**Greenhouse robot that picks truss tomatoes**

**Who needs it**
- Tomato growers, who buy through greenhouse equipment dealers. Pickers are hard to find, and the work repeats all day.
- The robot rides the heating pipes between the crop rows, cuts whole trusses and lays them in a crate.

**Picking**
- One truss of up to 0.8 kg every 15 s, from both rows, without dropping it
- Stalks 3 to 5 mm thick, 0.8 to 1.7 m above the headland floor, up to 0.75 m either side of the aisle's middle
- Growers will fit other tools later: 5 kg in all on an ISO 9409-1-40-4-M6 flange

**Moving and power**
- 0.4 m/s on the pipes and on the headland; changes aisles unaided
- 24 V battery, 8 h shift at 250 W on average

**Must fit**
- Pipes of 51 mm at 550 mm centres, lying at floor level, their ends sloping 1:10
- Harvest crate 590 x 330 x 120 mm, loaded to 12 kg
- At most 950 mm wide and 1,400 mm long with the picking gear parked
- At most 180 kg without fruit

**People and surroundings**
- People share the aisles. It stops within 0.5 m of seeing someone ahead or behind; safety functions to PL d, ISO 13849-1.
- A stop button within reach at each end
- Damp air to 35 °C, dripping water, sap and falling leaves; no hosing
- Grower's staff take the cutting tool off in 5 minutes with one key

**Cost and making**
- 100 a year; parts and labour under €30,000 each
- Made by a small builder of robots and special machines
- No single mould or die over €8,000
- The tumbler that breaks edges takes pieces up to 250 mm

## Design

## Decisions

**1. Bring a short arm to the stalk.** A stalk may be 750 mm from the aisle's middle, anywhere in a 900 mm band. With the tool level, the cut lies 334 mm beyond the wrist pitch joint J6, so J6 must stand 416 mm out from a central post.
- *Long arm on a fixed post:* J2 to J6 would be √(416² + 450²) = 613 mm. The payload alone then loads J2 with 5 x 9.81 x 0.757 = 37 N m, and the longer links add more.
- *Lift only:* with 466 mm from J2 to J6, the arm reaches 210 mm above its shoulder. That ends at 1.58 m, short of 1.7 m.
- *Chosen:* a 400 mm lift on a 450 mm cross slide. The shoulder travels from 0.97 to 1.37 m and 225 mm to either side. The highest, farthest stalk then takes 380 of the 466 mm.

The arm has seven axes. With six, the tool's pose and the column's place fix the elbow; the seventh lets it swing round a stem.

**2. Two running gears.** Two fixed axles, 837 mm apart, cannot steer on the headland. Four flanged nylon rollers therefore run on the pipes. On the floor, two sprung hub-motor wheels steer by their difference in speed, and four castors help to carry.
- The sloping pipe ends lift the rollers 22.5 mm, which takes the castors off the floor by as much.
- The floor wheels stand outside the pipes, 15 mm clear. With their arms and motor stubs they set the 800 mm body width.
- At equal shares, a loaded roller carries (180 + 12) x 9.81 / 4 = 471 N, 85 mm outside its bearing. That bends the 25 mm C45 axle with 40 N m, or 44 MPa on the 21 mm left at the gearbox keyway. Resting on two diagonal rollers doubles that, and a notch factor of 2 makes it 176 MPa, against about 250 for C45 in rotating bending.

**3. Seven joints from one design.** Each joint is a cartridge: frameless motor, 100:1 strain wave reducer, crossed roller bearing, brake, two encoders and drive board. Three diameters (70, 60 and 50 mm) cover all seven, so 100 robots need 700 cartridges of one layout. One large motor size throughout would put needless weight at the wrist.

| Axis | Needed | Rated |
|---|---|---|
| J1 | upright axis, inertia only | 52 N m |
| J2 | payload 5 x 9.81 x 0.61 = 30 N m; with links, estimated 42–46 | 52 N m |
| J3, J4 | payload 17 N m; with links, about 24 | 30 N m |
| J5, J6 | payload 7 N m; with links, about 9 | 10 N m |
| J7 | the tool's offset only | 10 N m |
| Lift | 30 kg (estimated) x 9.81 = 294 N | 800 N |
| Slide | 30 kg x 2 m/s² = 60 N | 350 N |
| Travel | one axle on the slope: 192 x 9.81 / 2 x 0.1 = 94 N | 22 N m / 0.0625 m = 352 N |
| Floor wheels | rolling resistance and turning | 8 N m / 0.0825 m = 97 N each |

Radial M3 screws under rubber bands hold the cartridges. The worst seam has five: at J2's 107 N m peak each takes 107 / 0.035 / 5 = 611 N, or 122 MPa in shear, where A2-70 yields at about 260.

**4. Cut and hold with one motor.** A separate gripper would need a second drive at the wrist. Here a rubber pad under the moving blade runs 1 mm ahead of the edge and presses the stalk against the fixed jaw.
- The crank turns 100° while the blade closes 30°, so 3 N m becomes about 10 N m on average. That is 290 N at the middle of the usable edge.
- On a thin stalk the pad presses with an estimated 25 N. At a friction of 0.35 a side it holds 17 N, against the truss's 8 N.
- The blades are hardened 420 stainless, for sap and damp.
- The shears sit on two dowels and come off after one M5 screw.

**5. A column that closes up short.** One 400 mm stage would put the arm's lowest seat at least 80 mm higher. Two 200 mm stages in three nested aluminium tubes avoid that. A telescopic screw drives both, and a braked worm gearmotor holds the load without power.
- At full lift the top stage's pads and shoes are 96 mm apart. A moment of 46 N m gives 480 N on two 12 x 20 mm pads, or 1 MPa on acetal, which bears about 10 for long.
- Picked shims take up the extrusions' tolerance.
- The column passes through a slot in the deck. Brushes would let leaves and drips through, so two pleated bellows close it.

**6. Weight.** The shift needs 250 x 8 = 2,000 Wh. Lead-acid at about 35 Wh/kg would weigh 57 kg and take the robot past 180 kg. The 25.6 V, 100 Ah lithium iron phosphate pack weighs about 22.5 kg; 80 Ah would leave only 2 % to spare even when new. The 3 mm deck is aluminium: 6.6 kg, against 19 kg in steel.

**7. Stopping, and leads that turn.** Range sensors and rubber bumpers at both ends, and two stop buttons, act on a safety relay. It opens two contactors in series and the drives' torque-off inputs, and the brakes set.
- The arm's bus runs through the hollow joints.
- The shears' cable runs outside, so it can be changed without opening a joint. It crosses J7 as a coiled cord: a full turn needs √(50² + (41 x 8.66)²) = 359 mm of an estimated 400.
- A drag chain follows the slide.
- The Wi-Fi antenna stands on the deck, outside the metal body.

## Making

- **Frame:** 19 sawn 40 x 30 x 3 mm steel tubes, welded with laser-cut lugs and plates. Six pads are milled to one plane after welding, so the slide's bed takes no twist.
- **Arm shells:** seven A356 investment castings, with about 4 mm of wall round their seats. Die-casting tools would break the €8,000 limit, and milling from solid wastes metal and hours. The hollows narrow from the mouth, so that a core draws. Seats are bored afterwards.
- **Joint housings and output flanges:** turned 7075. Output tubes are 420 stainless, hardened and ground where a seal runs.
- **Column tubes:** 6063 extrusions with screw ports in the corners, sawn, drilled and tapped.
- **Slide:** bed laser-cut from 10 mm plate, with reamed datum-pin holes; carriage, nut plate and motor bracket milled.
- **Covers:** skirts, hatch and crate deck are 1.5 mm steel, laser-cut and bent. They are too large for the tumbler, so their edges are brushed in the flat, as are those of the far stop button's post, of 3 mm steel. The crate's stops are of the skirts' sheet, and small enough to tumble. The deck's edges are broken on the router.
- **Column surround:** sintered PA12, which needs no mould.
- **Rollers:** turned PA6, softer than the pipes.
- **Bought:** motors, reducers, bearings, rails, screws, bellows, castors, battery, drives, sensors, camera and crate.

## Assembly and service

1. Weld and coat the frame; set its rivet nuts and plugs.
2. Bolt on the complete axles, then the floor wheels and castors.
3. Fit the trays and electrics.
4. Build the slide on its bed and push it in from the right.
5. Nest the column round its screw, pick the shims and bolt it to the slide.
6. Fit the drag chain, surround, bellows, skirts and bumpers, then the decks with the crate's stops and the far stop button's post, and the near button on the column.
7. Build the arm from its base outward, with cartridges assembled on the bench.
8. Fit the tool adapter, shears and camera, then the crate; connect the outer cables.

The electrics are reached with the rear skirt off. The battery slides out to the right, but only after the units beside it are unscrewed.

## Check against the brief

- **Reach, both rows:** met; 380 of 466 mm at the worst stalk.
- **15 s a truss:** missed in the cycle as drawn. The lift moves at only 30 mm/s, so its full stroke takes 13 s. Lowering the arm 220 mm to the crate and raising it again takes 2 x 220 / 30 = 14.7 s, and the shears add 0.8 s. Trusses of like height must be picked together and the crate reached with the lift at rest, or the lift needs a faster gearmotor; then the cycle must be timed.
- **Stalks of 3 to 5 mm, no drops:** to be tested, wet.
- **5 kg on the flange:** missed for most tools. J6 holds 5 kg at the flange's face with about 1 N m left, on estimated link weights, so the load's centre may stand only 20 mm farther out. J5 and J6 must take the 60 mm cartridge, with 30 N m. Its length and weight use up nearly all that J2 to J4 have left, so J3 and J4 must take the 70 mm one, and J2 a larger one still.
- **0.4 m/s:** met; 0.49 m/s on the pipes, 0.50 m/s on the floor.
- **Aisle change:** to be tested. The driven nylon rollers need a friction of at least 0.1 to climb. Should wet pipes give less, the rollers need a tread with more grip.
- **8 h at 250 W:** met with a new pack, which holds 25.6 x 100 = 2,560 Wh against 2,000. Worn to 80 % it would give 2,560 x 0.8 = 2,048 Wh, with only 2 % to spare if drained fully, so it must be replaced before then, and the robot's draw measured.
- **Pipes, crate and flange:** met, for tools that centre in the flange's 25 mm bore; its outside is 58 mm, where the standard has 50. Twelve kilograms is only 15 of the heaviest trusses, under 4 minutes' work at 15 s each, so crates are changed often. Nothing on the robot changes them, and who will must be asked of the buyer. Held only by its weight on rubber strips, the crate could slide off onto someone's feet, so a stop 25 mm high stands 3 mm off each of its four sides, on brackets at the two where it overhangs the crate deck by 15 and 30 mm.
- **Size:** met; 824 x 1,254 mm over the bumpers, with the arm folded as drawn, against 950 x 1,400.
- **Mass:** estimated at 156 to 166 kg, and a few more with the stronger arm; to be weighed.
- **Stop within 0.5 m:** to be tested. The estimated 180 mm needs a friction of at least 0.14 on the pipes, and more once the reaction time is counted.
- **PL d:** to be assessed; the category, MTTFD and diagnostic coverage of each safety function must be worked out.
- **Stop buttons:** met. On the deck itself the far one would stand only about 0.4 m above the floor, and one would stoop for it. A post lifts it to 0.63 m, where ISO 13850 has at least 0.6 m, and it stays about 25 mm beyond the shears at full stretch; the controller must keep longer tools off it. The near one is on the column's near face, about 0.27 m in from the bumper and 0.65 to 1.05 m high; on the far face one would have to reach round for it.
- **Damp, drips and leaves:** to be tested. How hot the drives inside the skirts and the joints' motors run at 35 °C must be worked out first. The far stop button's contacts hang under the top of its post, which is open on two sides, so that button must be of a kind sealed at the back too.
- **Tool off in 5 minutes:** to be timed; one screw, two plugs, a cable clip and the camera lead's clamp.
- **€30,000:** not costed; parts must be quoted and labour hours added up, and each wax tool and extrusion die held against €8,000. One cartridge layout, investment casting, extruded tubes and laser-cut sheet serve it.
- **Camera lead:** it hangs free, could catch in the crop, and may lie over the shears past half a turn of J7. The shears therefore work only within a quarter turn of J7's zero. The catching stays open: before release the lead needs a guide along the arm, or a reel.
- **Arm supply:** 12 A cannot feed all joints at peak, so the controller plans its moves within that.

The model that follows still lacks the stronger arm. J2's larger cartridge, the link shells round the bigger joints and the weight that they add have yet to be worked out, and until then the robot can't be sold for 5 kg tools. No robot should work among people before the stop within 0.5 m has passed its test and PL d is confirmed.

design.py (build123d, millimetres) builds the pieces and their assembly, and ends with product, the parts list, where each made piece names the folder of its shop programs. Its other words: bodies: what moves as one, the first standing still; joins: how the copies of a body hold; joints: a tree, each at 0 in the pose drawn; stops: copies that meet at the end of a range; loops: pins that close a linkage; couples: gears, screws, belts and cables; rolls: how it runs on the floor; springs: their two ends; cables: drawn only; order: each copy with the way it comes from, and how far; show: about six seconds of the product at work; along: threaded on before the wire is fixed; slings: cloth or cord fast to two bodies; bends: pressed aside as the other moves; carries: the load of its use; yearly: how many are made in a year; spec: the ratings, loads, sizes and flows of such a product; drives: what moves each axis; tools: tool points with their payload; tolerances: datums, sizes and fits that matter, by piece. Part 1 of 6:

FILE: design.py
"""Rail-riding truss tomato picker: chassis, cross slide, three-stage column, seven-axis arm and cut-and-hold shears.

x runs across the pipe rails, y along them, z up from the headland floor, on which the pipes lie.
"""
import functools
import math
from bisect import bisect
from collections import defaultdict, namedtuple
from contextlib import contextmanager

from build123d import *


# ---------------------------------------------------------------- sizes: fasteners (ISO metric coarse)
PITCH = {2: 0.4, 2.5: 0.45, 3: 0.5, 4: 0.7, 5: 0.8, 6: 1, 8: 1.25, 10: 1.5, 12: 1.75}
TAP_DRILL = {2: 1.6, 2.5: 2.05, 3: 2.5, 4: 3.3, 5: 4.2, 6: 5, 8: 6.8, 10: 8.5, 12: 10.2}
CLEARANCE = {2: 2.4, 2.5: 2.9, 3: 3.4, 4: 4.5, 5: 5.5, 6: 6.6, 8: 9, 10: 11}
CAP_HEAD = {2: 3.8, 2.5: 4.5, 3: 5.5, 4: 7, 5: 8.5, 6: 10, 8: 13}
BUTTON_HEAD = {3: 5.7, 4: 7.6, 5: 9.5, 6: 10.5}
HEX_FLATS = {3: 5.5, 5: 8, 6: 10, 8: 13, 10: 16}

# ---------------------------------------------------------------- sizes: body
BODY_WIDTH, BODY_LENGTH, BODY_CORNER = 800, 1200, 50
SKIRT_Z, DECK_Z, SKIN, DECK_THICK = 150, 380, 1.5, 3
HATCH_SIZE, HATCH_Z, HATCH_DEPTH = (316, 126), 254, 11
WINDOW_SIZE, WINDOW_Z, HATCH_SCREWS_X, HATCH_SCREWS_Z = (36, 13), 282, (-12.5, 12.5), 306
SLOT_X, SLOT_Y = (-356, 356), (-350, -160)
DECK_SCREWS_X, DECK_TUBES_Y = (-331, -310, 310, 331), (-121, 420)
STAND_WIDTH, STAND_Y, STAND_HEIGHT, STAND_FOOT = 590, (-50, 290), 103, 47          # the raised deck under the crate
STAND_SCREWS_X, STAND_SCREWS_Y, ISOLATOR_AT = (-322, 322), (20, 240), (-20, 32)
CRATE_SIZE, CRATE_AT, CRATE_WALL, CRATE_RIM = (590, 330, 120), (30, 100), 2.5, 12
VENT_SIZE, VENT_PITCH, VENT_ROWS, CRATE_LUG = (5, 11), 9, (22, 36, 50, 67, 81, 95), (16, 5, 3)
CRATE_STRIP, CRATE_STRIPS_Y = (500, 40, 1), (0, 210)      # rubber under the crate
CRATE_STOP, CRATE_STOP_SCREWS, CRATE_PLAY = (120, 25), 80, 3      # a stop on each side of the crate: length and height, between its screws, and its gap
BUMPER_D, BUMPER_Z, BUMPER_CORNER, BUMPER_AHEAD, BUMPER_LEG, BUMPER_PLATE = 24, 129.5, 60, 15, 14, 6
BUMPER_WALL, BUMPER_TRIP, BUMPER_FOOT = 2, 3, 6      # the safety edge's wall, the gap that trips it, and the lips that grip its plate
BUMPER_BAR, BUMPER_SCREWS_X = (300, 50, 15), (-110, 110)
PANEL_HOLE, REAR_PANEL_X, REAR_PANEL_Z = 22.5, {"Start button": -180, "Charge socket": 220}, 310      # 22 mm panel devices
DECK_STOP_AT, COLUMN_STOP_BELOW = (0, 540), 50       # a stop button at each end: on a post on the deck, 630 high, and under the arm's base, 650 to 1,050 high
STOP_POST, STOP_POST_FOOT, STOP_POST_SCREWS = (60, 60, 250), 25, (86, 36)            # the post stays out of the shears' reach
ANTENNA_AT, ANTENNA_SIZE = (-180, 540), (50, 20)     # a Wi-Fi puck on the far end of the deck, outside the metal body
PLEATS, PLEAT_Z, PLEAT_THICK, BELLOWS_END, BELLOWS_SCREWS = 16, (367, 383), 0.6, 3, 130
BELLOWS_ROD, BELLOWS_RODS, PLEAT_STAY = 8, 204, (1.5, 220, 2)      # a stay under each fold rides on two rods beside the slot

# ---------------------------------------------------------------- sizes: frame and running gear
TUBE_WIDE, TUBE_HIGH, TUBE_WALL, TUBE_CORNER, CRUSH_SLEEVE = 40, 30, 3, 5, 18
PIPE_D, PIPE_GAUGE = 51, 550                         # greenhouse heating pipe rail
AXLE_D, AXLE_Y, IDLE_AXLE_Y, TREAD_D, ROLLER_FLANGE_D, ROLLER_END = 25, 452, -385, 125, 160, 315
ROLLER_SPACER, ROLLER_FLOAT = (34, 8), 0.7           # between a bearing's inner ring and the roller, whose nylon has room to swell
KEY_SIZE, KEYWAY_DEPTH = (50, 8, 7), 4               # DIN 6885 A 8 x 7
PILLOW_HEIGHT, PILLOW_LENGTH, PILLOW_WIDTH, PILLOW_BOLTS, PILLOW_FOOT = 36.5, 140, 38, 105, 15      # UCP205
INSERT_ENDS, PILLOW_PACKER = (-19.8, 14.3), 20       # the inner ring of a UC205, from the middle of its housing; the block under the frame
RAIL_RISE = 22.5                                     # the rollers run up the pipes' 1:10 ends by this: the castors then hang 22.5 clear of the floor, and the sprung tyres 14
AXLE_Z = PIPE_D + TREAD_D / 2 - RAIL_RISE
FRAME_Z = AXLE_Z + PILLOW_HEIGHT + PILLOW_PACKER     # underside of the main tubes
CROSS_Z, TOP_Z = FRAME_Z + TUBE_HIGH, DECK_Z - DECK_THICK - TUBE_HIGH
MAIN_X, MAIN_LENGTH, CORNER_Y, SPRING_Y = 190, 1170, 535, 110
SIDE_X = BODY_WIDTH / 2 - SKIN - TUBE_WIDE / 2
SKIRT_SCREWS_Y, POST_SCREW_Z = (40, 290, 490), 245
GEARBOX_SIZE, GEARBOX_SCREWS, TORQUE_PLATE = (80, 90, 90), (104, 60), 6
TORQUE_SLOT = 44                                     # clears the bearing's collar and the gearbox's sleeve, which turn
HATCH_POST = (80, 4, 175)
RIVET_NUTS = {4: (6, 11), 5: (7, 12), 6: (9, 14)}    # thread: hole, length
CASTOR_X, CASTOR_Y, CASTOR_D, CASTOR_TRAIL, CASTOR_BOSS = 155, 265, 100, 35, (75, 40, 20)      # a castor swivels 8 clear of the pipe
WHEEL_D, WHEEL_WIDTH, WHEEL_X, WHEEL_AXLE = 165, 45, 338, 20                                   # a tyre hangs 15 clear of it
WHEEL_KEY, WHEEL_KEYWAYS = (18, 6, 6), (3.5, 2.8)    # DIN 6885 A 6 x 6, and the depths of its ways in the stub and the arm
WHEEL_SHOULDER, WHEEL_NUT, WHEEL_WASHER, STUB_END, STUB_CABLE_X = 28, (32, 8), 1, 400, 396      # the hub motor's stub is drawn into its arm by a nut M20 x 1
SWING_X, SWING_SECTION, SWING_Z, SWING_ENDS, SWING_PIN, SWING_STOP_AT, SWING_STOP_HOLE, LUG_THICK = 373, (20, 40), 87.5, 18, 12, 30, 15, 8
SWING_PIN_LENGTH, SWING_WASHER = 40, (13, 24, 2.5)   # the pin's shoulder reaches through both lugs and an ISO 7089 washer
SPRING_D, SPRING_WIRE, SPRING_COILS, SPRING_FREE = 21, 3, 12, 90
TRAY_WIDTH, TRAY_THICK, DRIVE_TRAY_Y, BATTERY_TRAY_Y = 580, 3, (-145, 85), (135, 385)
BATTERY_SIZE, CHASSIS_BOARD, CHASSIS_BOARD_AT, CHASSIS_BOARD_SCREWS = (360, 222, 155), (100, 90), (-45, -10), (90, 80)

# ---------------------------------------------------------------- sizes: slide; y from the column's middle, z from the top of the bed
COLUMN_X, COLUMN_Y, SLIDE_STROKE = -125, -270, 450
BED_X, BED_Y, BED_THICK, BED_WINDOW = (-380, 380), (-192, 120), 10, ((-350, 280), (-42, 42))
BED_PAD, BED_SCREWS_X, BED_SCREWS_OUT = (30, 40, 5), (-345, 0, 345), 12.5
BED_Z = CROSS_Z + TUBE_HIGH + BED_PAD[2] + BED_THICK
RAIL_Y, RAIL_LENGTH, RAIL_SIZE, RAIL_PITCH = 100, 640, 15, 60                        # size 15 profile rail
DATUM_PIN, DATUM_PROUD, RAIL_PINS_X = (5, 10), 3.5, (-270, 30, 270)                  # rails and screw supports are pushed against these pins
BLOCK_X, BLOCK_SIZE, BLOCK_SCREWS = 42, (61, 34, 28), 26
CARRIAGE_SIZE = (146, 240, 15)
SCREW_Y, SCREW_Z, SCREW_D, SCREW_LEAD, SCREW_X = -155, 38, 16, 10, (-335, 190)       # ball screw 16 x 10
NUT_PLATE, NUT_BODY, NUT_CIRCLE, NUT_PLATE_SCREWS_Y = (12, 122, 44), 28, 38, (-100, -72)
SERVO_FLANGE, SERVO_PILOT, SERVO_CIRCLE, SERVO_SHAFT = 60, 50, 70, 14                # 60 mm servo flange
BRACKET_X, BRACKET_SIZE, BRACKET_PINS = 262, (12, 66, 74), 54                        # the carriage runs past the bracket's side
STOP_SIZE, STOP_Y, BUFFER = (20, 38, 46), 65, (16, 8)

# ---------------------------------------------------------------- sizes: column; z from the top of the carriage
COLUMN_Z = BED_Z + BLOCK_SIZE[2] + CARRIAGE_SIZE[2]
Stage = namedtuple("Stage", "name width corner inner port length rib")      # rib: how wide a wall is thickened between the tracks of the pads
LOWER, MIDDLE, TOP = Stage("Lower", 138, 8, 17, 63.5, 342, 69), Stage("Middle", 126, 11, 20, 56.5, 334, 52), Stage("Top", 114, 14, 23, 50, 397, 80)
STAGE_WALL, RIB_WALL, STAGE_PLATE, STAGE_GROOVE, WIPER_THICK = 3.5, 5, 10, 24, 3
STAGE_STROKE, STAGE_RAISED = 200, 80
PAD_SIZE, PAD_PEG, PEG_GRIP, PAD_PEGS, PAD_FROM_END = (12, 20, 1.5), 4, 0.08, 9, 10
PAD_PRELOAD = 0.02                                   # each pad and shoe springs the walls by so much
SHIM, SHOE_LIP, SHOE_POCKET, WIPER_PLAY = (9, 17, 1), (8, 1.5, 2), 0.4, 1
LIFT_LEAD, LIFT_SCREW, HOLLOW_SCREW, LIFT_BEARING, LIFT_PASSAGE = 4, 14, 24, (12, 28, 12), 23
RETAINER, RETAINER_CIRCLE = (50, 3), 38
SWITCH_LENGTH, BOTTOM_SWITCH_AT, TOP_SWITCH_X = 36, (45, -25), -25
STOP_GROMMET, STOP_GROMMET_AT, LEAD_CLAMP_AT = 8, (24, 25), (-32, 30)                # on the top tube's rear wall: across, and below its top
THRUST_SEAT = LIFT_BEARING[1] - 0.02
LOWER_NUT_CIRCLE, UPPER_NUT_CIRCLE, LIFT_GEARBOX_SCREWS = 39, 62, (56, 66)
ADAPTER_SIZE = (130, 10)
SURROUND_X, SURROUND_Z = 78, (352, 382)              # the collar that carries the bellows' ends
LEAD_CLIP_AT, LEAD_CLIP_HIGH = (-42, -75), 6         # holds the top switch's lead in front of the column
CONDUIT_X, CONDUIT_Y, LEAD_NOTCH = (-14, 42), (77, 101), (44, 72)      # where the arm's cables and the top switch's lead go below the deck
CHAIN_Y, CHAIN_WIDTH, CHAIN_D, CHAIN_RADIUS, CHAIN_END, CHAIN_END_X, CHAIN_FIXED_X = -122, 48, 22, 63, 30, (-32, 50), -35      # drag chain
CHAIN_BRACKET, CHAIN_SCREWS_X, CHAIN_SCREWS_Y = 3, (-26, 44), 17
CHAIN_CABLES = {"lift": (7, -20), "camera": (5, -10), "stop": (4, -3.5), "safety": (4, 2), "network": (6, 9), "power": (9, 19), "shears": (10, 31)}      # diameter, place in the row
MIDDLE_Z = BUFFER[1] + STAGE_RAISED                  # undersides of the stage plates
TOP_STAGE_Z = MIDDLE_Z + STAGE_PLATE + BUFFER[1] + STAGE_RAISED
ARM_Z = COLUMN_Z + TOP_STAGE_Z + STAGE_PLATE + TOP.length + ADAPTER_SIZE[1]

# ---------------------------------------------------------------- sizes: arm
SHOULDER_HEIGHT, UPPER_ARM, FOREARM, HAND = 240.5, 256, 210, 144
BASE_SEAM, UPPER_SEAM, FOREARM_SEAM, HAND_SEAM = 136.5, 153, 128, 112
UPPER_ARM_RISE, ELBOW_ROLL, ELBOW_BEND, WRIST_BEND, TOOL_ROLL = 25, -12, 73.5, 88.5, -11
ARM_LIMITS = {"J1": 178, "J2": 130, "J3": 178, "J4": 135, "J5": 178, "J6": 128, "J7": 360}     # a roll at each pair of bands, a pitch at each cap
SHELL_WALL, SEAM_GAP, SOCKET = 4, 0.5, 13            # a joint's seat is SOCKET deep on either side of its seam
BAND_AT, BAND_WIDTH, BAND_SINK, BAND_THICK = 7, 7, 0.7, 1
COLLAR = BAND_AT + BAND_WIDTH / 2
EAR_WEB, CAP_RISE, CAP_SKIRT, CAP_RIM, PRY_GROOVE_Z = 4, 6, 4, 2, (0, 1)
CAP_CORD, CAP_GROOVE, CAP_GROOVE_Z = 1.5, 1.2, (-3.2, -1.2)      # the O-ring that holds and seals a cap, squeezed by a fifth
CAP_LEAD_IN = (1.3, 20)                              # the cone that squeezes it as it goes into its seat: depth, degrees
FOOT_D, FOOT_FLARE, FOOT_FLOOR, FOOT_CIRCLE, FOOT_PAD, FOOT_PILOT, FOOT_SPIGOT = 104, 52, 6, 90, 10, 30, 3
PANEL_X, PANEL_WIDTH, PANEL_TOP = 49, 32, 62         # the connector panel on the base
POWER_SOCKET_Z, SIGNAL_SOCKETS_Z, NETWORK_SOCKET_Y, SAFETY_SOCKET_Y = 28, 50, 7, -8.5      # the two upper plugs stand one behind the other
FOOT_PIN_AT, CLOCK_PIN = (-43, 0), 6                 # a dowel clocks the base, and another the tool
CONTROLLER_D, CONTROLLER_CIRCLE, CONTROLLER_LIFT = 64, 54, 5
TIE_SIZE, TIE_EYE = (2.5, 1), (-50, -4.5, 7)         # the tie round the upper arm's waist, and its eye for the shears' cable
COIL_CORD, COIL_D, COIL_TURNS, COIL_OUT = 4, 16, 20, 41      # the coiled cord across J7: its thickness, mean diameter and turns, and its middle from J7's axis
COIL_TIE, COIL_CLIP, COIL_SKEW, COIL_TAIL = (4.8, 1.2), (8, 2), 30, 10      # the ties at its ends: strap, the clip's length and wall, its angle to the strap, and the run to the first turn
WRIST_TIE, FLANGE_TIE = (-57, 15), (-7, 140)         # their clips: from the flange's face, and round the back from the tool's top
TOOL_CIRCLE, TOOL_PILOT, TOOL_WALL = 40, 25, 16      # tool flange ISO 9409-1-40-4-M6

# Cartridge joints in three sizes. gear: a full-length cup set from its circular spline's back to its boss; spline: the width of the teeth; cup and boss: diameters
Joint = namedtuple("Joint", "name d frame torque peak speed gear spline cup boss stator bolts screw count phase seam front")
LARGE = Joint("Large", 70, 20, 52, 107, 180, 29, 7.5, 51, 32, 22, 12, 4, 6, 0, -6, -38)
MEDIUM = Joint("Medium", 60, 17, 30, 60, 225, 26.5, 6.5, 44, 27, 20, 12, 4, 6, 0, -4, -34)
SMALL = Joint("Small", 50, 14, 10, 20, 225, 23.5, 6, 36, 23, 12, 8, 3, 4, 45, -4, -31)
JOINT_SIZES, RATIO, ARM_VOLTS = (LARGE, MEDIUM, SMALL), 100, 48
SLIP = 0.04                                          # play of a sliding or bonded seat, taken off the shaft
DOWEL_POSITION = 0.02                                # the zone for a pair of dowel holes that must meet another pair
DOWEL_SLIP = 0.03                                    # a pair of dowels is pressed into one piece; the other's holes take the slip-fit reamer
TUBE_D, TUBE_BORE, SHAFT_BORE, LIP_GRIP = 11, 9, 12, 0.15
TUBE_LEAD_IN = (0.25, 1)      # drop and run of the cone at each end
WAVE_SEAT, WAVE_HUB, ROTOR_SEAT, HUB_SEAT, HUB_FLATS = 14, 8, 17, 16, 18
TUBE_BUSH = (11.1, 12.04, 6)                         # pressed in, it closes to 11.06 and leaves the tube 0.1 of play
ROTOR_BEARING = (15, 24, 5)                          # 6802, sealed on both sides (2RS)
WAVE_SPRING, WAVE_SPRING_SINK = (21, 23.7, 1.5), 1   # holds the rotor forward against the wave generator's thrust: as fitted, and how deep it sits in the carrier's floor
WEB, BRAKE_LENGTH, CARRIER_SPIGOT, CARRIER_FLANGE, FLANGE_FLOOR, FLANGE_SCREWS = 6, 9, 1, 2, 4, 8
OUTPUT_BEARING, BOSS_SINK, CUP_ROOM, PILOT = 8, 1, 0.8, 1.5      # the crossed roller bearing's width, the cup's pilot in it, the room round the cup, the length of each pilot
BOARD_D, BOARD_CIRCLE, ENCODER_BORE, DRIVER_BORE, ENCODER_NOTCH, DRIVER_NOTCH = 46, 39, 14, 10, 15, 19.5
CODE_RING, CODE_TRACKS, CODE_GAP = 29, 22.4, 1.4     # nonius rings of 32 pole pairs: outside, the circle of their sensors, and how far they stand off the board
LEADS = {"motor": (3, 0, 0), "brake": (1.2, 0.8, 2.7)}      # diameter, and place outward and across in the notch; the motor's is 3 x 0.5 mm2
BUS, BUS_IN, BUS_OUT, RIBBON_AT = 4, 14, -9, (0, 18)        # 4 x 0.5 mm2, a CAN pair and two safety wires, on three plugs that each pass the output tube
CABLE_WAY, BUS_PASSAGE = (8, 3.2), (11, 5.6)         # the groove along a housing; the oval way into an ear
BUS_RECESS = (32, 12, 8)                             # leads the bus from a barrel's neck round the reducer: diameter, width, depth
TIP_ROOM = (3, 1.5)                                  # in the small housing's rim, for the tips of the boards' screws: diameter, depth
ENCODER_THICK, DRIVER_THICK, FRONT_SPACER, REAR_SPACER, DRIVER_PARTS = 1, 1.2, 2.5, 5, 5

# Necks of the links, as rows: place along the link, y from, y to, half width, fullness (2 is an ellipse)
SHOULDER_NECK = ((-93.5, -39, 39, 39, 2), (-85, -38.5, 39, 38.8, 2), (-74, -32, 39.5, 35.5, 2), (-62, -18, 41, 31.5, 2.1),
                 (-51, -3, 44, 30, 2.3), (-42, 6, 50, 30.5, 2.6), (-30, 7, 61, 32, 3), (-17, 7, 70, 33, 3.4))
ELBOW_NECK = ((-92.5, -34, 34, 34, 2), (-85, -33, 34, 33.3, 2), (-73, -23, 35, 28, 2), (-60, -8, 37.5, 23.8, 2),
              (-48, 2, 41, 23.8, 2.2), (-37, 8, 47, 26, 2.6), (-26, 8.5, 56, 27.5, 3), (-15, 8.5, 63, 28.5, 3.3))
WRIST_NECK = ((-71.5, -29, 29, 29, 2), (-67, -28.5, 29, 28.5, 2), (-58, -20, 29.5, 23.5, 2), (-49, -6, 31, 19.3, 2),
              (-40, 3.5, 34, 19, 2.2), (-32, 8, 40, 21.5, 2.6), (-23, 8.5, 49, 23, 3), (-13, 8.5, 56, 24, 3.3))
UPPER_NECK = ((12, -35, -7.5, 31, 3.4), (30, -36.5, -7.5, 29.5, 3.2), (42, -36.5, -6.5, 28.5, 2.8), (56, -36, 8, 28.5, 2.4),
              (72, -35, 26, 31, 2.1), (87, -34, 33.5, 33.5, 2), (110, -34, 34, 34, 2), (142.5, -34, 34, 34, 2))
FOREARM_NECK = ((10, -31, -5.5, 24, 3.4), (27, -32, -5.5, 23, 3.2), (38, -32, -5, 22, 2.8), (49, -31, 9, 23.5, 2.3),
                (60, -30, 27.5, 27.2, 2), (72, -29, 28.8, 28.5, 2), (88, -29, 29, 29, 2), (117.5, -29, 29, 29, 2))
HAND_NECK = ((8, -28.5, -5.5, 21, 3.4), (22, -29.5, -5.5, 21, 3.2), (30.5, -29.5, -4.5, 21, 2.8), (37, -29.5, 14, 23.5, 2.3),
             (44.5, -29.5, 27.5, 27.2, 2), (54, -29, 28.8, 28.6, 2), (68, -29, 29, 29, 2), (101.5, -29, 29, 29, 2))
# The rooms in them narrow from the mouth, so that a slide draws them
SHOULDER_ROOM = ((-91, -34.5, 34.5, 34.5), (-76, -27, 34.3, 31), (-58, -5, 34, 24), (-43, 11, 33, 16), (-28, 12, 32.5, 15))
ELBOW_ROOM = ((-90, -29.5, 29.5, 29.5), (-74, -19, 29.3, 24), (-58, -2, 29, 18), (-40, 12, 28, 12), (-24, 12.5, 27.5, 11))
WRIST_ROOM = ((-69, -24.5, 24.5, 24.5), (-60, -16, 24.3, 20), (-48, 0, 24, 15), (-36, 11.5, 23.5, 10), (-20, 12, 23.3, 9.5))
UPPER_ROOM = ((38, -26.5, -19.5, 7), (46, -28, -10, 16), (72, -29, 22, 26), (85, -29.3, 29.3, 29.3), (122, -29.5, 29.5, 29.5))
FOREARM_ROOM = ((33, -24, -17.5, 7), (44, -24.1, -7, 14), (60.5, -24.3, 24.3, 24.3), (100, -24.5, 24.5, 24.5))
HAND_ROOM = ((28, -24, -17.5, 7), (34, -24.1, -6, 14), (44, -24.2, 24, 24), (84, -24.5, 24.5, 24.5))

# ---------------------------------------------------------------- sizes: shears, from the flange face; x along the tool, z up
ADAPTER_D, ADAPTER_THICK = 56, 6
SHELF, SHELF_PIN, SHELF_PINS_X, SHELF_SCREW_X = (28, 16, 12), 4, (11, 30), 20.5      # the adapter's shelf, from which the shears lift off after one screw
TOOL_LENGTH, TOOL_WIDTH, TOOL_TOP, TOOL_THICK = 204, 44, -1, 8
SERVO_X, SERVO_SIZE, SERVO_HOLES, SERVO_SIDE_SCREW = 66, (60, 36, 47), (46, 26), (44, -31)
CRANK_X, CRANK_D, CRANK_THICK, CRANK_THROW, CRANK_HEX, CRANK_SHAFT = 56, 30, 5.5, 10, 7, 9
CRANK_BUSH, CRANK_RECESS = (14, 18), (9.5, 3)
PIVOT_X, BLADE_TAIL, BLADE_OPEN, LINK_LENGTH, LINK_WIDTH, LINK_THICK = 156, 30, 30, 103, 13, 3        # the linkage's plan
LINK_PIN, PIN_SPIGOT, E_CLIP = 6, 5, (5, 11, 0.7)    # DIN 6799: groove, outside, thickness
BLADE_THICK, BLADE_BEVEL, BLADE_LAP, EDGE_FROM, BLADE_EYE = 2.8, 25, 1, 14, 8
PIVOT_LENGTH = 16                                    # a wave spring takes up what the plate and the blades leave of it
JAW_BACK, GRIP_THICK, GRIP_FROM, GRIP_LENGTH, GRIP_DEEP, HOLDER_THICK = 0.75, 14, 18, 28, 12, 8      # JAW_BACK: the fixed jaw's lands, behind the counter blade's edge
GRIP_LEAD = 1                                        # the pad runs so far ahead of the edge
GRIP_FACE = -BLADE_LAP - GRIP_LEAD
GRIP_BACK = GRIP_FACE + GRIP_THICK
STALK_STOP = (21, 8)                                 # a step in the counter blade keeps the stalk on the edge and the pad
ANVIL_SCREWS, GRIP_SCREWS = [(24, -7), (39, -7)], [(x, GRIP_BACK + HOLDER_THICK / 2) for x in (24, 40)]
CRADLE_THICK, CRADLE_BACK, CRADLE_TOP, CRADLE_ROOM = 3, -22, -31, 7      # its leg stays so far under the flange that the shears lift off their dowels
CAMERA_X, CAMERA_SIZE, CAMERA_TOP, CAMERA_HOLES = 54, (23, 42, 42), -67, 20      # depth camera: two M3 at 20 in its back
ANGLE_THICK = 2


# ================================================================ features that many pieces share
UP, DOWN, RIGHT, LEFT, BACK, FRONT = (0, 0, 1), (0, 0, -1), (1, 0, 0), (-1, 0, 0), (0, 1, 0), (0, -1, 0)
CUT = Mode.SUBTRACT
ON_BED = (Align.CENTER, Align.CENTER, Align.MIN)
NOTED = []


def piece(build):
    """Builds a piece once, and keeps its drilled holes and its turned profile with it."""
    @functools.cache
    @functools.wraps(build)
    def built(*sizes):
        NOTED.append({"holes": [], "profile": None})
        part = build(*sizes)
        part.holes, part.profile = NOTED.pop().values()
        return part
    return built


def polar(radius, degrees):
    return radius * math.cos(math.radians(degrees)), radius * math.sin(math.radians(degrees))


def site(at, out=UP):
    """The mouth of a hole, or the seat of a screw: z points out of the metal."""
    return Plane(at, z_dir=out).location


def grid(xs, ys, z, out=UP):
    return [site((x, y, z), out) for x in xs for y in ys]


def circle_of(count, d, z, phase=0, out=UP):
    return [site((*polar(d / 2, phase + 360 * k / count), z), out) for k in range(count)]


def spokes_of(count, d, z, phase=0):
    return [site((*polar(d / 2, a), z), (*polar(1, a), 0)) for a in (phase + 360 * k / count for k in range(count))]


def both(size, middle=0):
    return middle - size / 2, middle + size / 2


def within(frame, sites):
    return [frame * s for s in sites]


def sunk(sites, depth):
    return [s * Pos(0, 0, -depth) for s in sites]


def block(x, y, z, mode=Mode.ADD):
    with Locations((min(x), min(y), min(z))):
        Box(abs(x[1] - x[0]), abs(y[1] - y[0]), abs(z[1] - z[0]), align=Align.MIN, mode=mode)


def rod(d, at, length, mode=Mode.ADD):
    """A cylinder that stands on one site or on several."""
    with Locations(*(at if isinstance(at, list) else [at])):
        Cylinder(d / 2, length, align=ON_BED, mode=mode)


def outline(points, plane=Plane.XY):
    """A sketch through points (u, v), or (u, v, radius) where the corner is round."""
    with BuildSketch(plane) as sketch:
        with BuildLine():
            Polyline(*[p[:2] for p in points], close=True)
        make_face()
        for radius in {p[2] for p in points if len(p) > 2}:
            fillet([v for v in sketch.vertices() if any(p[2:] == (radius,) and math.dist(p[:2], (v.X, v.Y)) < 1e-6 for p in points)], radius)
    return sketch.sketch


def slab(x, y, z, radius=0, mode=Mode.ADD):
    """A block whose upright edges are round."""
    round_ = (radius,) if radius else ()
    corners = [(x[0], y[0]), (x[1], y[0]), (x[1], y[1]), (x[0], y[1])]
    extrude(outline([p + round_ for p in corners], Plane.XY.offset(z[0])), z[1] - z[0], dir=UP, mode=mode)


def broken(points):
    """A profile with its chamfers cut: a point (r, z, c) becomes two."""
    out = []
    for before, p, after in zip(points[-1:] + points, points, points[1:] + points[:1]):
        for other in (before, after) if len(p) > 2 else (None,):
            share = p[2] / math.dist(p[:2], other[:2]) if other else 0
            out.append(tuple(round(p[i] + share * (other[i] - p[i]), 4) if other else p[i] for i in (0, 1)))
    return out


def turned(points, at=Location(), mode=Mode.ADD):
    """A body of revolution about the z of at, through points (r, z) or (r, z, chamfer)."""
    points, plane = broken(points), Plane(at)
    if NOTED and mode == Mode.ADD and not NOTED[-1]["profile"]:
        NOTED[-1]["profile"] = points
    section = outline(points, Plane(plane.origin, plane.x_dir, -plane.y_dir))
    revolve(section, Axis(plane.origin, plane.z_dir), mode=mode)


def ring(bore, d, z0, z1, at=Location(), mode=Mode.ADD):
    turned([(bore / 2, z0), (d / 2, z0), (d / 2, z1), (bore / 2, z1)], at, mode)


def drill(sites, d, depth, blind=False, tap=0, thread=0, pitch=0, sink=0, recess=None, ream=0):
    """Drilled holes. tap and thread: size and depth of a thread; sink: a countersink's diameter; recess: a counterbore (d, depth); ream: the finished size."""
    r, over = (ream or d) / 2, 1.2 if sink else 0.01
    side = [(r, over)]
    if tap:
        side = [(tap / 2, over)] + ([(tap / 2, -thread), (r, -thread)] if blind else [])
        r = r if blind else tap / 2
    elif sink:
        side = [(sink / 2 + over, over), (r, r - sink / 2)]
    elif recess:
        side = [(recess[0] / 2, over), (recess[0] / 2, -recess[1]), (r, -recess[1])]
    side += [(r, -depth), (0, -depth - (0.3 * d if blind else 0)), (0, over)]
    tool = Solid.revolve(Face(Wire.make_polygon([(u, 0, v) for u, v in side])), 360, Axis.Z)
    with Locations(*sites):
        add(tool, mode=CUT)
    for s in sites:
        NOTED[-1]["holes"].append(dict(at=tuple(s.position), along=tuple(-Plane(s).z_dir), d=d, depth=depth, blind=blind, tap=tap,
                                       thread=thread or depth, pitch=pitch or PITCH.get(tap), sink=sink, recess=recess, ream=ream))


def tapped(sites, m, thread):
    drill(sites, TAP_DRILL[m], round(thread + 2 * PITCH[m], 1), True, m, thread)


def tapped_through(sites, m, depth, pitch=0):
    drill(sites, m - pitch if pitch else TAP_DRILL[m], depth, tap=m, pitch=pitch)


def cleared(sites, m, depth):
    drill(sites, CLEARANCE[m], depth)


def countersunk(sites, m, depth):
    drill(sites, CLEARANCE[m], depth, sink=2.24 * m)


def counterbored(sites, m, depth, head):
    drill(sites, CLEARANCE[m], depth, recess=(CAP_HEAD[m] + (1 if m > 2.5 else 0.5), head))


def reamed(sites, d, depth, blind=False):
    drill(sites, round(d - 0.2, 1), depth, blind, ream=d)


def socket(flats, top, depth, mode=CUT):
    with BuildSketch(Plane.XY.offset(top)) as hexagon:
        RegularPolygon(flats / 2, 6, major_radius=False)
    extrude(hexagon.sketch, -depth, mode=mode)


# ================================================================ standard parts
@piece
def make_screw(standard, m, length):
    tip = min(0.12 * m, 0.6)
    shank = [(0, -length), (m / 2, -length, tip)]
    with BuildPart() as screw:
        if standard == "ISO4762":
            turned(shank + [(m / 2, 0), (CAP_HEAD[m] / 2, 0), (CAP_HEAD[m] / 2, m, 0.1 * m), (0, m)])
            socket(0.8 * m, m, 0.55 * m)
        elif standard == "ISO7380":
            r = BUTTON_HEAD[m] / 2
            turned(shank + [(m / 2, 0), (r, 0), (r, 0.08 * m), (0.8 * r, 0.33 * m), (0.42 * r, 0.55 * m), (0, 0.55 * m)])
            socket(0.6 * m, 0.55 * m, 0.33 * m)
        elif standard == "ISO10642":
            turned(shank + [(m / 2, -0.62 * m), (1.12 * m, 0), (0, 0)])
            socket(0.62 * m, 0, 0.44 * m)
        elif standard == "ISO4026":
            turned(shank + [(m / 2, 0), (0, 0)])
            socket(0.5 * m, 0, 0.5 * m)
        elif standard == "TAPPING":
            turned([(0, -length), (0.3, -length), (m / 2, 0.8 * m - length), (m / 2, 0), (0.95 * m, 0), (0.95 * m, 0.48 * m), (0.62 * m, 0.83 * m), (0, 0.83 * m)])
        else:
            turned(shank + [(m / 2, 0), (0, 0)])
            extrude(hexagon_of(HEX_FLATS[m]), 0.64 * m)
    return screw.part


def hexagon_of(flats):
    with BuildSketch() as hexagon:
        RegularPolygon(flats / 2, 6, major_radius=False)
    return hexagon.sketch


@piece
def make_lock_nut(m):
    height, total = {3: (2.4, 4), 5: (4.7, 6.2), 6: (5.2, 7), 8: (6.8, 9.2), 10: (8.4, 11.4)}[m]
    with BuildPart() as nut:
        extrude(hexagon_of(HEX_FLATS[m]), height)
        turned([(0, height), (0.47 * HEX_FLATS[m], height), (0.4 * HEX_FLATS[m], total), (0, total)])
        rod(m, site((0, 0, 0)), total, CUT)
    return nut.part


@piece
def make_ring(bore, d, height):
    """A washer, a spacer, or one ring of a ball bearing."""
    with BuildPart() as part:
        ring(bore, d, 0, height)
    return part.part


@piece
def make_dowel(d, length):
    with BuildPart() as pin:
        turned([(0, 0), (d / 2, 0, d / 10), (d / 2, length, d / 10), (0, length)])
    return pin.part


def race(bearing):
    return round(bearing[0] + 0.32 * (bearing[1] - bearing[0]), 1)


# ================================================================ the parts list, and the bench on which the copies are put together
PIECES, SHAPES, PLACES, BODIES = {}, {}, defaultdict(list), defaultdict(list)
JOINS, JOINTS, COUPLES, DRIVES, STOPS, CABLES, BENCHES = [], [], [], [], [], [], [[]]


def made(name, material, finish, shape, *sizes, **more):
    PIECES[name] = {"folder": name.lower().replace(" ", "_"), "material": material, "finish": finish, **more}
    SHAPES[name] = functools.partial(shape, *sizes)


def bought(name, sold_as, shape, *sizes, **more):
    PIECES[name] = {"bought": sold_as, **more}
    SHAPES[name] = functools.partial(shape, *sizes)


def unit(name, sold_as, material, finish, grams, shape, *sizes, **more):
    bought(name, sold_as, shape, *sizes, material=material, finish=finish, grams=grams, **more)


def thread(m, pitch, start, end, male=True):
    return {"male": male, "d": m, "pitch": pitch, "from": list(start), "to": list(end)}


def way(frame, direction):
    return tuple(round(v, 6) + 0 for v in (frame * Pos(direction)).position - frame.position)


def spot(frame, *point):
    return [round(v, 3) for v in (frame * Pos(*point)).position]


def lay(name, body, places):
    """Copies of a piece on a body; gives their names."""
    names = []
    for place in places if isinstance(places, list) else [places]:
        PLACES[name].append(place)
        names.append(f"{name}-{len(PLACES[name])}")
    BODIES[body] += names
    return names


def step(copies, source=None, travel=0, **more):
    BENCHES[-1].append({"put": list(copies), **({"from": list(source), "travel": travel} if source else {}), **more})
    return copies


def fit(name, body, places, source=None, travel=0, **more):
    return step(lay(name, body, places), source, travel, **more)


def one(*how, **more):
    return fit(*how, **more)[0]


def join(copies, other, how):
    JOINS.extend([copy, other, how] for copy in (copies if isinstance(copies, list) else [copies]))


def screws(standard, m, length, body, sites, travel=None, strong=False):
    """Screws driven home on their sites, with medium thread locker; those that go in the same way share a step. A2-70, or 12.9 if strong."""
    kind = {"ISO4762": "Cap", "ISO7380": "Button", "ISO10642": "Countersunk", "ISO4026": "Set", "ISO4017": "Hexagon", "TAPPING": "Tapping"}[standard]
    size = f"{m}x{length}" if standard == "TAPPING" else f"M{m}x{length}"
    name, ways = f"{'High-tensile' if strong else kind} screw {size}", defaultdict(list)
    bought(name, f"{standard} {size}", make_screw, standard, m, length, finish="blackened steel" if strong else "stainless steel")
    for s in sites:
        ways[way(s, UP)] += lay(name, body, s)
    return [copy for source, copies in ways.items() for copy in step(copies, source, travel or length + 10)]


def nuts(m, body, sites):
    bought(f"Lock nut M{m}", f"ISO10511 M{m}", make_lock_nut, m, finish="stainless steel")
    return fit(f"Lock nut M{m}", body, sites, way(sites[0], UP), 30)


def dowels(d, length, proud, body, sites, pressed_in):
    """Dowel pins, pressed in until they stand so far proud of their sites."""
    bought(f"Dowel {d}x{length}", f"ISO2338 {d}x{length}", make_dowel, d, length, finish="stainless steel")
    join(fit(f"Dowel {d}x{length}", body, sunk(sites, length - proud), way(sites[0], UP), length + 5), pressed_in, "press")


@contextmanager
def aside(name, source, travel, **more):
    """What is put together within is built on a bench of its own, and then goes in as one."""
    BENCHES.append([])
    yield
    steps = BENCHES.pop()
    BENCHES[-1].append({"group": name, "steps": steps})
    step(["@" + name], source, travel, **more)


def joint(name, kind, on, moves, at, axis, span=None, **more):
    JOINTS.append({"name": name, "type": kind, "on": on, "moves": moves, "at": list(at), "axis": list(axis), **({"range": list(span)} if span else {}), **more})


def cable(d, *route, bend=0, finish="black rubber"):
    """A cable along straight runs with round corners, of 3.5 d unless bend is given. A body's name stands before the corners that it carries."""
    bodies, corners, body = [], [], None
    for item in route:
        if isinstance(item, str):
            body = item
        else:
            bodies.append(body)
            corners.append(Vector(item))
    runs = [b - a for a, b in zip(corners, corners[1:])]
    needs = [0, *((bend or 3.5 * d) * math.tan(math.radians(u.get_angle(v)) / 2) for u, v in zip(runs, runs[1:])), 0]
    shares = [min(1, run.length / max(a + b, 1e-9)) for run, a, b in zip(runs, needs, needs[1:])]
    reaches = [0, *(need * min(a, b) for need, a, b in zip(needs[1:], shares, shares[1:])), 0]
    through = []
    for k, run in enumerate(runs):
        along = run.normalized()
        start, end = corners[k] + along * reaches[k], corners[k + 1] - along * reaches[k + 1]
        ends = [(k, start), (k + 1, end)] if (end - start).length > 0.5 else [(k, start)] if k < len(runs) - 1 else [(k + 1, end)]
        through += [[bodies[n], [round(v, 2) for v in at], [round(v, 4) for v in along]] for n, at in ends]
    CABLES.append({"d": d, "finish": finish, "through": through})


STEEL, ALU, HARD_ALU, SHEET_ALU = "mild steel S235", "aluminium 6061-T6", "aluminium 7075-T6", "aluminium 5052-H32"
WHITE, BRIGHT = "#eef0f3 paint", "aluminium"


# ================================================================ cartridge joint: z along the axis, the seam at 0, the output toward +z
Stack = namedtuple("Stack", "floor bearing gear spline web motor brake rear carrier code encoder driver end")


def stack(j):
    """The faces of a joint, from the front to the rear. The output bearing lies across the seam, between the two rows of radial screws."""
    gear, bearing = both(OUTPUT_BEARING)
    web = gear + BOSS_SINK - j.gear
    brake = web - WEB - j.stator - 0.5
    rear = brake - BRAKE_LENGTH - CARRIER_SPIGOT
    encoder = rear - CARRIER_FLANGE - FRONT_SPACER
    driver = encoder - ENCODER_THICK - REAR_SPACER
    return Stack(bearing + FLANGE_FLOOR, bearing, gear, web + j.spline, web, web - WEB, brake, rear, rear - CARRIER_FLANGE, encoder + CODE_GAP, encoder, driver, driver - DRIVER_THICK - DRIVER_PARTS)


Rings = namedtuple("Rings", "housing motor brake race bolts flange ear rear leads")


def rings(j):
    """Its diameters: the housing, which is also that of each pilot, its two bores, the bearing's race, four bolt circles, and the circle of the leads."""
    return Rings(j.d - 3, j.d - 13, j.d - 12, j.d - 17, j.d - 8, j.d - 30, j.d - 13, j.d - 7.5, j.d - 16)


def reducer_screws(j, z):
    return circle_of(j.bolts, rings(j).bolts, z, 180 / j.bolts)


def flange_screws(j, z):
    return circle_of(FLANGE_SCREWS, rings(j).flange, z)


def ear_screws(j, z):
    return circle_of(j.count, rings(j).ear, z, 180 / j.count)


def ear_pins(j, z):
    """Two dowels carry the torque into a link, and let it go on one way only."""
    return [site((*polar(rings(j).ear / 2, side * (90 + 90 / j.count)), z)) for side in (-1, 1)]


def carrier_screws(j, z):
    return circle_of(3, rings(j).rear, z, 100, DOWN)


def board_screws(z):
    return circle_of(3, BOARD_CIRCLE, z, 60, DOWN)


@piece
def make_joint_housing(j):
    """Holds the motor and the brake behind the reducer; the bus lies in the groove along its side."""
    z, d = stack(j), rings(j)
    seat, r, (width, depth) = ROTOR_BEARING[1] / 2, (d.housing - SLIP) / 2, CABLE_WAY
    with BuildPart() as housing:
        turned([(seat - 1.25, z.web), (r, z.web, 0.3), (r, z.rear, 0.3), (d.brake / 2, z.rear, 0.3), (d.brake / 2, z.brake), (d.motor / 2, z.brake), (d.motor / 2, z.motor),
                (seat, z.motor, 0.3), (seat, z.web - 1), (seat - 1.25, z.web - 1)])
        block((d.housing / 2 - depth, j.d), both(width), (z.rear, z.web), CUT)
        tapped(reducer_screws(j, z.web), 2.5, WEB + 2)
        tapped(carrier_screws(j, z.rear), 2, 5.5)
        if j is SMALL:
            rod(TIP_ROOM[0], sunk(board_screws(z.rear), TIP_ROOM[1]), TIP_ROOM[1], CUT)
    return housing.part


@piece
def make_gear_housing(j):
    """Surrounds the flexspline, centres the output bearing on the circular spline, and takes the link's radial screws, whose thread locker keeps the grease in."""
    z, r, pilot, bore = stack(j), (j.d - SLIP) / 2, rings(j).housing / 2, j.cup / 2 + CUP_ROOM
    with BuildPart() as housing:
        turned([(bore, z.gear, 0.3), (pilot, z.gear), (pilot, z.gear + PILOT, 0.3), (r, z.gear + PILOT, 0.3), (r, z.spline - PILOT, 0.3), (pilot, z.spline - PILOT, 0.3),
                (pilot, z.spline), (bore, z.spline, 0.3)])
        drill(reducer_screws(j, z.gear), 2.7, z.gear - z.spline)
        tapped_through(spokes_of(j.count, j.d, -BAND_AT, j.phase), 3, j.d / 2 - bore + 0.2)
    return housing.part


@piece
def make_output_flange(j):
    z, d, r = stack(j), rings(j), (j.d - SLIP) / 2
    back, recess = z.bearing + SEAM_GAP, d.flange / 2 + j.screw + 0.5
    with BuildPart() as flange:
        turned([(TUBE_D / 2, z.bearing - 2), (7 - SLIP / 2, z.bearing - 2, 0.3), (7 - SLIP / 2, z.bearing), (d.race / 2 - 1.5, z.bearing), (d.race / 2 - 1.5, back), (r, back, 0.2),
                (r, SOCKET, 0.5), (recess, SOCKET, 0.3), (recess, z.floor), (TUBE_D / 2, z.floor, 0.3)])
        cleared(flange_screws(j, z.floor), j.screw, FLANGE_FLOOR)
        tapped(spokes_of(j.count, j.d, BAND_AT), 3, 6.5)
        tapped_through(ear_screws(j, SOCKET), j.screw, SOCKET - back)
        reamed(ear_pins(j, SOCKET), j.screw, SOCKET - back)
    return flange.part

@piece
def make_output_tube(j):
    """Hardened and ground, as the track of the inner seal and the bush; its rear end leads into the seal's lip."""
    z, r, (drop, run) = stack(j), (TUBE_D - SLIP) / 2, TUBE_LEAD_IN
    end = z.encoder - ENCODER_THICK - CODE_GAP - 1
    with BuildPart() as tube:
        turned([(TUBE_BORE / 2, end), (r - drop, end), (r, end + run), (r, z.floor - run), (r - drop, z.floor), (TUBE_BORE / 2, z.floor)])
    return tube.part


@piece
def make_rotor_shaft(j):
    z, bearing, tight = stack(j), ROTOR_BEARING[0] / 2 + 0.005, 0.015
    with BuildPart() as shaft:
        turned([(SHAFT_BORE / 2, z.web + WAVE_HUB), (WAVE_SEAT / 2 + tight, z.web + WAVE_HUB, 0.2), (WAVE_SEAT / 2 + tight, z.web + 1), (bearing, z.web + 1, 0.2), (bearing, z.motor),
                ((ROTOR_SEAT - SLIP) / 2, z.motor), ((ROTOR_SEAT - SLIP) / 2, z.brake), (HUB_SEAT / 2 + tight, z.brake), (HUB_SEAT / 2 + tight, z.brake - 3.5, 0.2),
                (bearing, z.brake - 3.5), (bearing, z.brake - 9, 0.2), ((WAVE_SEAT - SLIP) / 2, z.brake - 9), ((WAVE_SEAT - SLIP) / 2, z.code, 0.2), (SHAFT_BORE / 2, z.code)])
    return shaft.part


def lead_notch(j):
    """Where the open notch for the leads begins."""
    return rings(j).leads / 2 - 2


@piece
def make_rear_carrier(j):
    z, d = stack(j), rings(j)
    seat, back, spigot, recess = ROTOR_BEARING[1] / 2, z.brake - BRAKE_LENGTH, (d.brake - SLIP) / 2, CODE_RING / 2 + 1
    with BuildPart() as carrier:
        turned([(seat, z.brake - 3.5, 0.3), (seat + 1.5, z.brake - 3.5), (seat + 1.5, back), (spigot, back, 0.3), (spigot, z.rear), (d.housing / 2, z.rear),
                (d.housing / 2, z.carrier, 0.3), (recess, z.carrier), (recess, back - 2), (seat - 1.25, back - 2), (seat - 1.25, back - WAVE_SPRING_SINK), (seat, back - WAVE_SPRING_SINK)])
        with BuildSketch(Plane.XY.offset(z.carrier)):
            with Locations((lead_notch(j) + j.d / 2, 0)):
                SlotOverall(j.d, CABLE_WAY[0])
        extrude(amount=back - z.carrier, mode=CUT)
        cleared(carrier_screws(j, z.carrier), 2, CARRIER_FLANGE)
        tapped_through(board_screws(z.carrier), 2, CARRIER_FLANGE + 1.5)
    return carrier.part


@piece
def make_bearing_outer(j):
    """Its only holes are the mounting holes that it is sold with, outside the raceway."""
    z, d = stack(j), rings(j)
    r, pilot, step_ = j.d / 2 - 0.5, (d.housing - SLIP) / 2, z.gear + PILOT + 0.2
    with BuildPart() as outer:
        turned([(d.race / 2 + 0.4, z.bearing), (r, z.bearing, 0.3), (r, step_), (pilot, step_), (pilot, z.gear, 0.3), (d.race / 2, z.gear), (d.race / 2, z.bearing - 2), (d.race / 2 + 0.4, z.bearing - 2)])
        drill(reducer_screws(j, z.bearing), 2.7, OUTPUT_BEARING, recess=(4.7, 2.5))
    return outer.part


@piece
def make_bearing_inner(j):
    z, r = stack(j), rings(j).race / 2
    with BuildPart() as inner:
        turned([(7, z.bearing), (r - 1.2, z.bearing), (r - 1.2, z.bearing - 2), (r - 0.03, z.bearing - 2), (r - 0.03, z.gear),
                (j.boss / 2, z.gear), (j.boss / 2, z.gear + BOSS_SINK), (7, z.gear + BOSS_SINK)])
        tapped_through(flange_screws(j, z.bearing), j.screw, OUTPUT_BEARING)
    return inner.part


@piece
def make_output_seal(j):
    z, r = stack(j).bearing, rings(j).race / 2
    with BuildPart() as seal:
        turned([(r + 0.4, z - 0.1), (r + 0.4, z - 1.9), (r - 1.2, z - 1.9), (r - 1.2, z - 1.5), (r - 0.2, z - 1), (r - 0.2, z - 0.1)])
    return seal.part


@piece
def make_inner_seal(j):
    """Turns with the wave generator; its lip runs on the output tube, and keeps the grease out of the hollow shaft."""
    z, lip = stack(j).web + WAVE_HUB, (TUBE_D - SLIP) / 2 - LIP_GRIP
    with BuildPart() as seal:
        turned([(8, z + 0.1), (8, z + 2), (7.2, z + 2), (7.2, z + 1), (lip, z + 1.9), (lip, z + 1.3), (6.8, z + 0.1)])
    return seal.part


@piece
def make_circular_spline(j):
    z, d, r, teeth = stack(j), rings(j), (j.d - SLIP) / 2, j.cup / 2 + 0.1
    pilot, step_ = (d.housing - SLIP) / 2, z.spline - PILOT - 0.2
    with BuildPart() as spline:
        turned([(teeth, z.spline), (pilot, z.spline, 0.3), (pilot, step_), (r, step_), (r, z.web - PILOT, 0.2), (d.housing / 2, z.web - PILOT, 0.3), (d.housing / 2, z.web), (teeth, z.web)])
        drill(reducer_screws(j, z.spline), 2.7, j.spline)
    return spline.part


@piece
def make_flexspline(j):
    """It comes fixed to the output bearing's inner ring by its boss."""
    z, r, boss = stack(j), j.cup / 2, j.boss / 2
    face, floor = z.gear + BOSS_SINK, z.gear - 0.6
    with BuildPart() as cup:
        turned([(7, face), (boss, face), (boss, floor), (r - 0.3, floor), (r - 0.3, z.spline), (r, z.spline), (r, z.web + 0.5), (r - 0.8, z.web + 0.5), (r - 0.8, floor - 0.5),
                (boss, floor - 0.5), (boss, face - 3), (7, face - 3)])
    return cup.part


@piece
def make_wave_generator(j):
    """The solid kind, without a coupling."""
    z, r = stack(j), j.cup / 2 - 0.85
    hub = z.web + WAVE_HUB
    with BuildPart() as cam:
        turned([(WAVE_SEAT / 2, z.web + 1), (r, z.web + 1), (r, z.spline + 1), (9.5, z.spline + 1), (9.5, hub + 2), (8, hub + 2), (8, hub), (WAVE_SEAT / 2, hub)])
    return cam.part


def air_gap(j):
    """Wide enough that the rated torque asks 15 kPa of it."""
    return round(0.7 * rings(j).motor)


@piece
def make_stator(j):
    z, r, bore = stack(j), (rings(j).motor - SLIP) / 2, air_gap(j) / 2
    with BuildPart() as stator:
        turned([(r, z.motor), (r, z.brake + 3), (r - 3.2, z.brake + 3), (r - 3.2, z.brake + 0.5, 0.6), (bore, z.brake + 0.5, 0.6), (bore, z.motor - 0.5), (r - 1, z.motor - 0.5), (r - 1, z.motor)])
    return stator.part


@piece
def make_rotor(j):
    z = stack(j)
    with BuildPart() as rotor:
        ring(ROTOR_SEAT, air_gap(j) - 1, z.brake + 2.5, z.motor - 1)
    return rotor.part


@piece
def make_brake_magnet(j):
    z, r, disc, bore = stack(j), (rings(j).brake - SLIP) / 2, lead_notch(j), 11
    with BuildPart() as magnet:
        turned([(bore, z.brake), (r, z.brake), (r, z.brake - BRAKE_LENGTH), (13.8, z.brake - BRAKE_LENGTH), (13.8, z.brake - 3.2), (bore, z.brake - 3.2),
                (bore, z.brake - 2.3), (disc, z.brake - 2.3), (disc, z.brake - 0.9), (bore, z.brake - 0.9)])
        block((disc + 0.2, r + 1), both(4), (z.brake, z.rear), CUT)      # way for the motor's lead
    return magnet.part


@piece
def make_brake_hub(j):
    z = stack(j).brake
    with BuildPart() as hub:
        socket(HUB_FLATS, z, 3.2, Mode.ADD)
        rod(HUB_SEAT, site((0, 0, z), DOWN), 3.2, CUT)
    return hub.part


@piece
def make_brake_disc(j):
    """Floats on the hub's hexagon, so that it finds the middle of its slot."""
    z = stack(j).brake - 1
    with BuildPart() as disc:
        rod(2 * lead_notch(j) - 0.6, site((0, 0, z), DOWN), 1.2)
        socket(HUB_FLATS + SLIP, z, 1.2)
    return disc.part


@piece
def make_motor_code_ring():
    """z = 0 is its magnetised face, which looks at the front of the encoder board; its hub stops on the shaft's shoulder."""
    hub = CARRIER_SPIGOT + CARRIER_FLANGE + FRONT_SPACER - CODE_GAP
    with BuildPart() as code:
        turned([(WAVE_SEAT / 2, 0), (CODE_RING / 2, 0), (CODE_RING / 2, 1.2), (9, 1.2), (9, hub), (WAVE_SEAT / 2, hub)])
    return code.part


@piece
def make_output_code_ring():
    """z = 0 is its magnetised face, which looks at the board's back; its hub reaches through the board."""
    with BuildPart() as code:
        turned([(TUBE_D / 2, -1), (CODE_RING / 2, -1), (CODE_RING / 2, 0), (6.5, 0), (6.5, 3), (TUBE_D / 2, 3)])
    return code.part


def round_board(bore, thick, notch):
    ring(bore, BOARD_D, 0, thick)
    slab((notch, BOARD_D), both(CABLE_WAY[0]), (0, thick), 1, CUT)
    rod(2.2, circle_of(3, BOARD_CIRCLE, 0, 60), thick, CUT)


@piece
def make_encoder_board():
    with BuildPart() as board:
        round_board(ENCODER_BORE, ENCODER_THICK, ENCODER_NOTCH)
    return board.part


@piece
def make_drive_board():
    with BuildPart() as board:
        round_board(DRIVER_BORE, DRIVER_THICK, DRIVER_NOTCH)
    return board.part


@piece
def make_band(j):
    root = j.d + 2 * (SHELL_WALL - BAND_SINK)
    with BuildPart() as band:
        ring(root, root + 2 * BAND_THICK, *both(BAND_WIDTH - 0.1))
    return band.part


for j, grams in zip(JOINT_SIZES, ((82, 112, 99, 34, 104, 175, 62, 75), (67, 69, 64, 25, 65, 110, 38, 50), (55, 37, 44, 16, 38, 42, 14, 26))):
    watts = round(j.torque * math.radians(j.speed) / 0.75, -1)
    reducer = (f"high-torque strain wave reducer size {j.frame}, cup set {j.gear} long with solid wave generator, {RATIO}:1, {j.torque} N m, {j.peak} peak, "
               f"with a crossed roller bearing {OUTPUT_BEARING} wide with axial mounting holes, and two lip seals")
    motor = f"frameless servo motor {rings(j).motor} x {j.stator}, {ARM_VOLTS} V {watts:.0f} W"
    brake = f"spring-applied brake {rings(j).brake} x {BRAKE_LENGTH} with hexagon hub, {ARM_VOLTS} V 3 W, {1.5 * j.torque / RATIO:.2f} N m"
    made(f"{j.name} joint housing", HARD_ALU, BRIGHT, make_joint_housing, j)
    made(f"{j.name} gear housing", HARD_ALU, BRIGHT, make_gear_housing, j)
    made(f"{j.name} output flange", HARD_ALU, BRIGHT, make_output_flange, j)
    made(f"{j.name} output tube", "stainless steel 420", "stainless steel", make_output_tube, j)
    made(f"{j.name} rotor shaft", "alloy steel 42CrMo4", "steel", make_rotor_shaft, j)
    made(f"{j.name} rear carrier", HARD_ALU, BRIGHT, make_rear_carrier, j)
    for part, sold_as, shape, finish, mass in zip(
            ("output bearing outer ring", "output bearing inner ring", "circular spline", "flexspline", "wave generator", "stator", "rotor", "brake magnet"),
            [reducer] * 5 + [motor] * 2 + [brake],
            (make_bearing_outer, make_bearing_inner, make_circular_spline, make_flexspline, make_wave_generator, make_stator, make_rotor, make_brake_magnet),
            ["steel"] * 5 + ["copper", "steel", "blackened steel"], grams):
        unit(f"{j.name} {part}", sold_as, "steel", finish, mass, shape, j)
    unit(f"{j.name} output seal", reducer, "rubber NBR", "black rubber", 1, make_output_seal, j)
    unit(f"{j.name} inner seal", reducer, "rubber FKM", "black rubber", 0.3, make_inner_seal, j)
    unit(f"{j.name} brake hub", brake, "steel", "steel", 2, make_brake_hub, j)
    unit(f"{j.name} brake disc", brake, "steel", "steel", j.d // 10, make_brake_disc, j)
    unit(f"{j.name} band", f"flat rubber band {j.d + 6} x {BAND_WIDTH} x {BAND_THICK}", "rubber EPDM", "black rubber", 2, make_band, j)
bought("Rotor bearing inner ring", "BEARING 6802", make_ring, ROTOR_BEARING[0], race(ROTOR_BEARING), ROTOR_BEARING[2])
bought("Rotor bearing outer ring", "BEARING 6802", make_ring, race(ROTOR_BEARING) + 0.1, *ROTOR_BEARING[1:])
unit("Wave spring", "nested wave spring {1} x {0}, four turns of 0.25 with four waves, free height 2.6, 120 N at {2}".format(*WAVE_SPRING), "stainless spring steel 301", "steel", 0.8,
     make_ring, *WAVE_SPRING, flexible=True)
unit("Tube bush", f"PTFE plain bush {TUBE_D} x {SHAFT_BORE} x {TUBE_BUSH[2]}, bore E10 once pressed in", "PTFE", "grey plastic", 0.3, make_ring, *TUBE_BUSH)
unit("Motor code ring", f"magnetic nonius ring {CODE_RING}, 32 and 31 pole pairs, on a steel hub of {WAVE_SEAT}", "steel", "blackened steel", 8, make_motor_code_ring)
unit("Output code ring", f"magnetic nonius ring {CODE_RING}, 32 and 31 pole pairs, on a steel hub of {TUBE_D}", "steel", "blackened steel", 5, make_output_code_ring)
unit("Short spacer", f"spacer sleeve 4 x 2.2 x {FRONT_SPACER}", "brass", "brass", 0.2, make_ring, 2.2, 4, FRONT_SPACER)
unit("Long spacer", f"spacer sleeve 4 x 2.2 x {REAR_SPACER}", "brass", "brass", 0.3, make_ring, 2.2, 4, REAR_SPACER)
made("Encoder board", "FR4", "green plastic", make_encoder_board)
made("Drive board", "FR4", "blue plastic", make_drive_board)


Cartridge = namedtuple("Cartridge", "size at fixed moving flange")
CARTRIDGES = {}
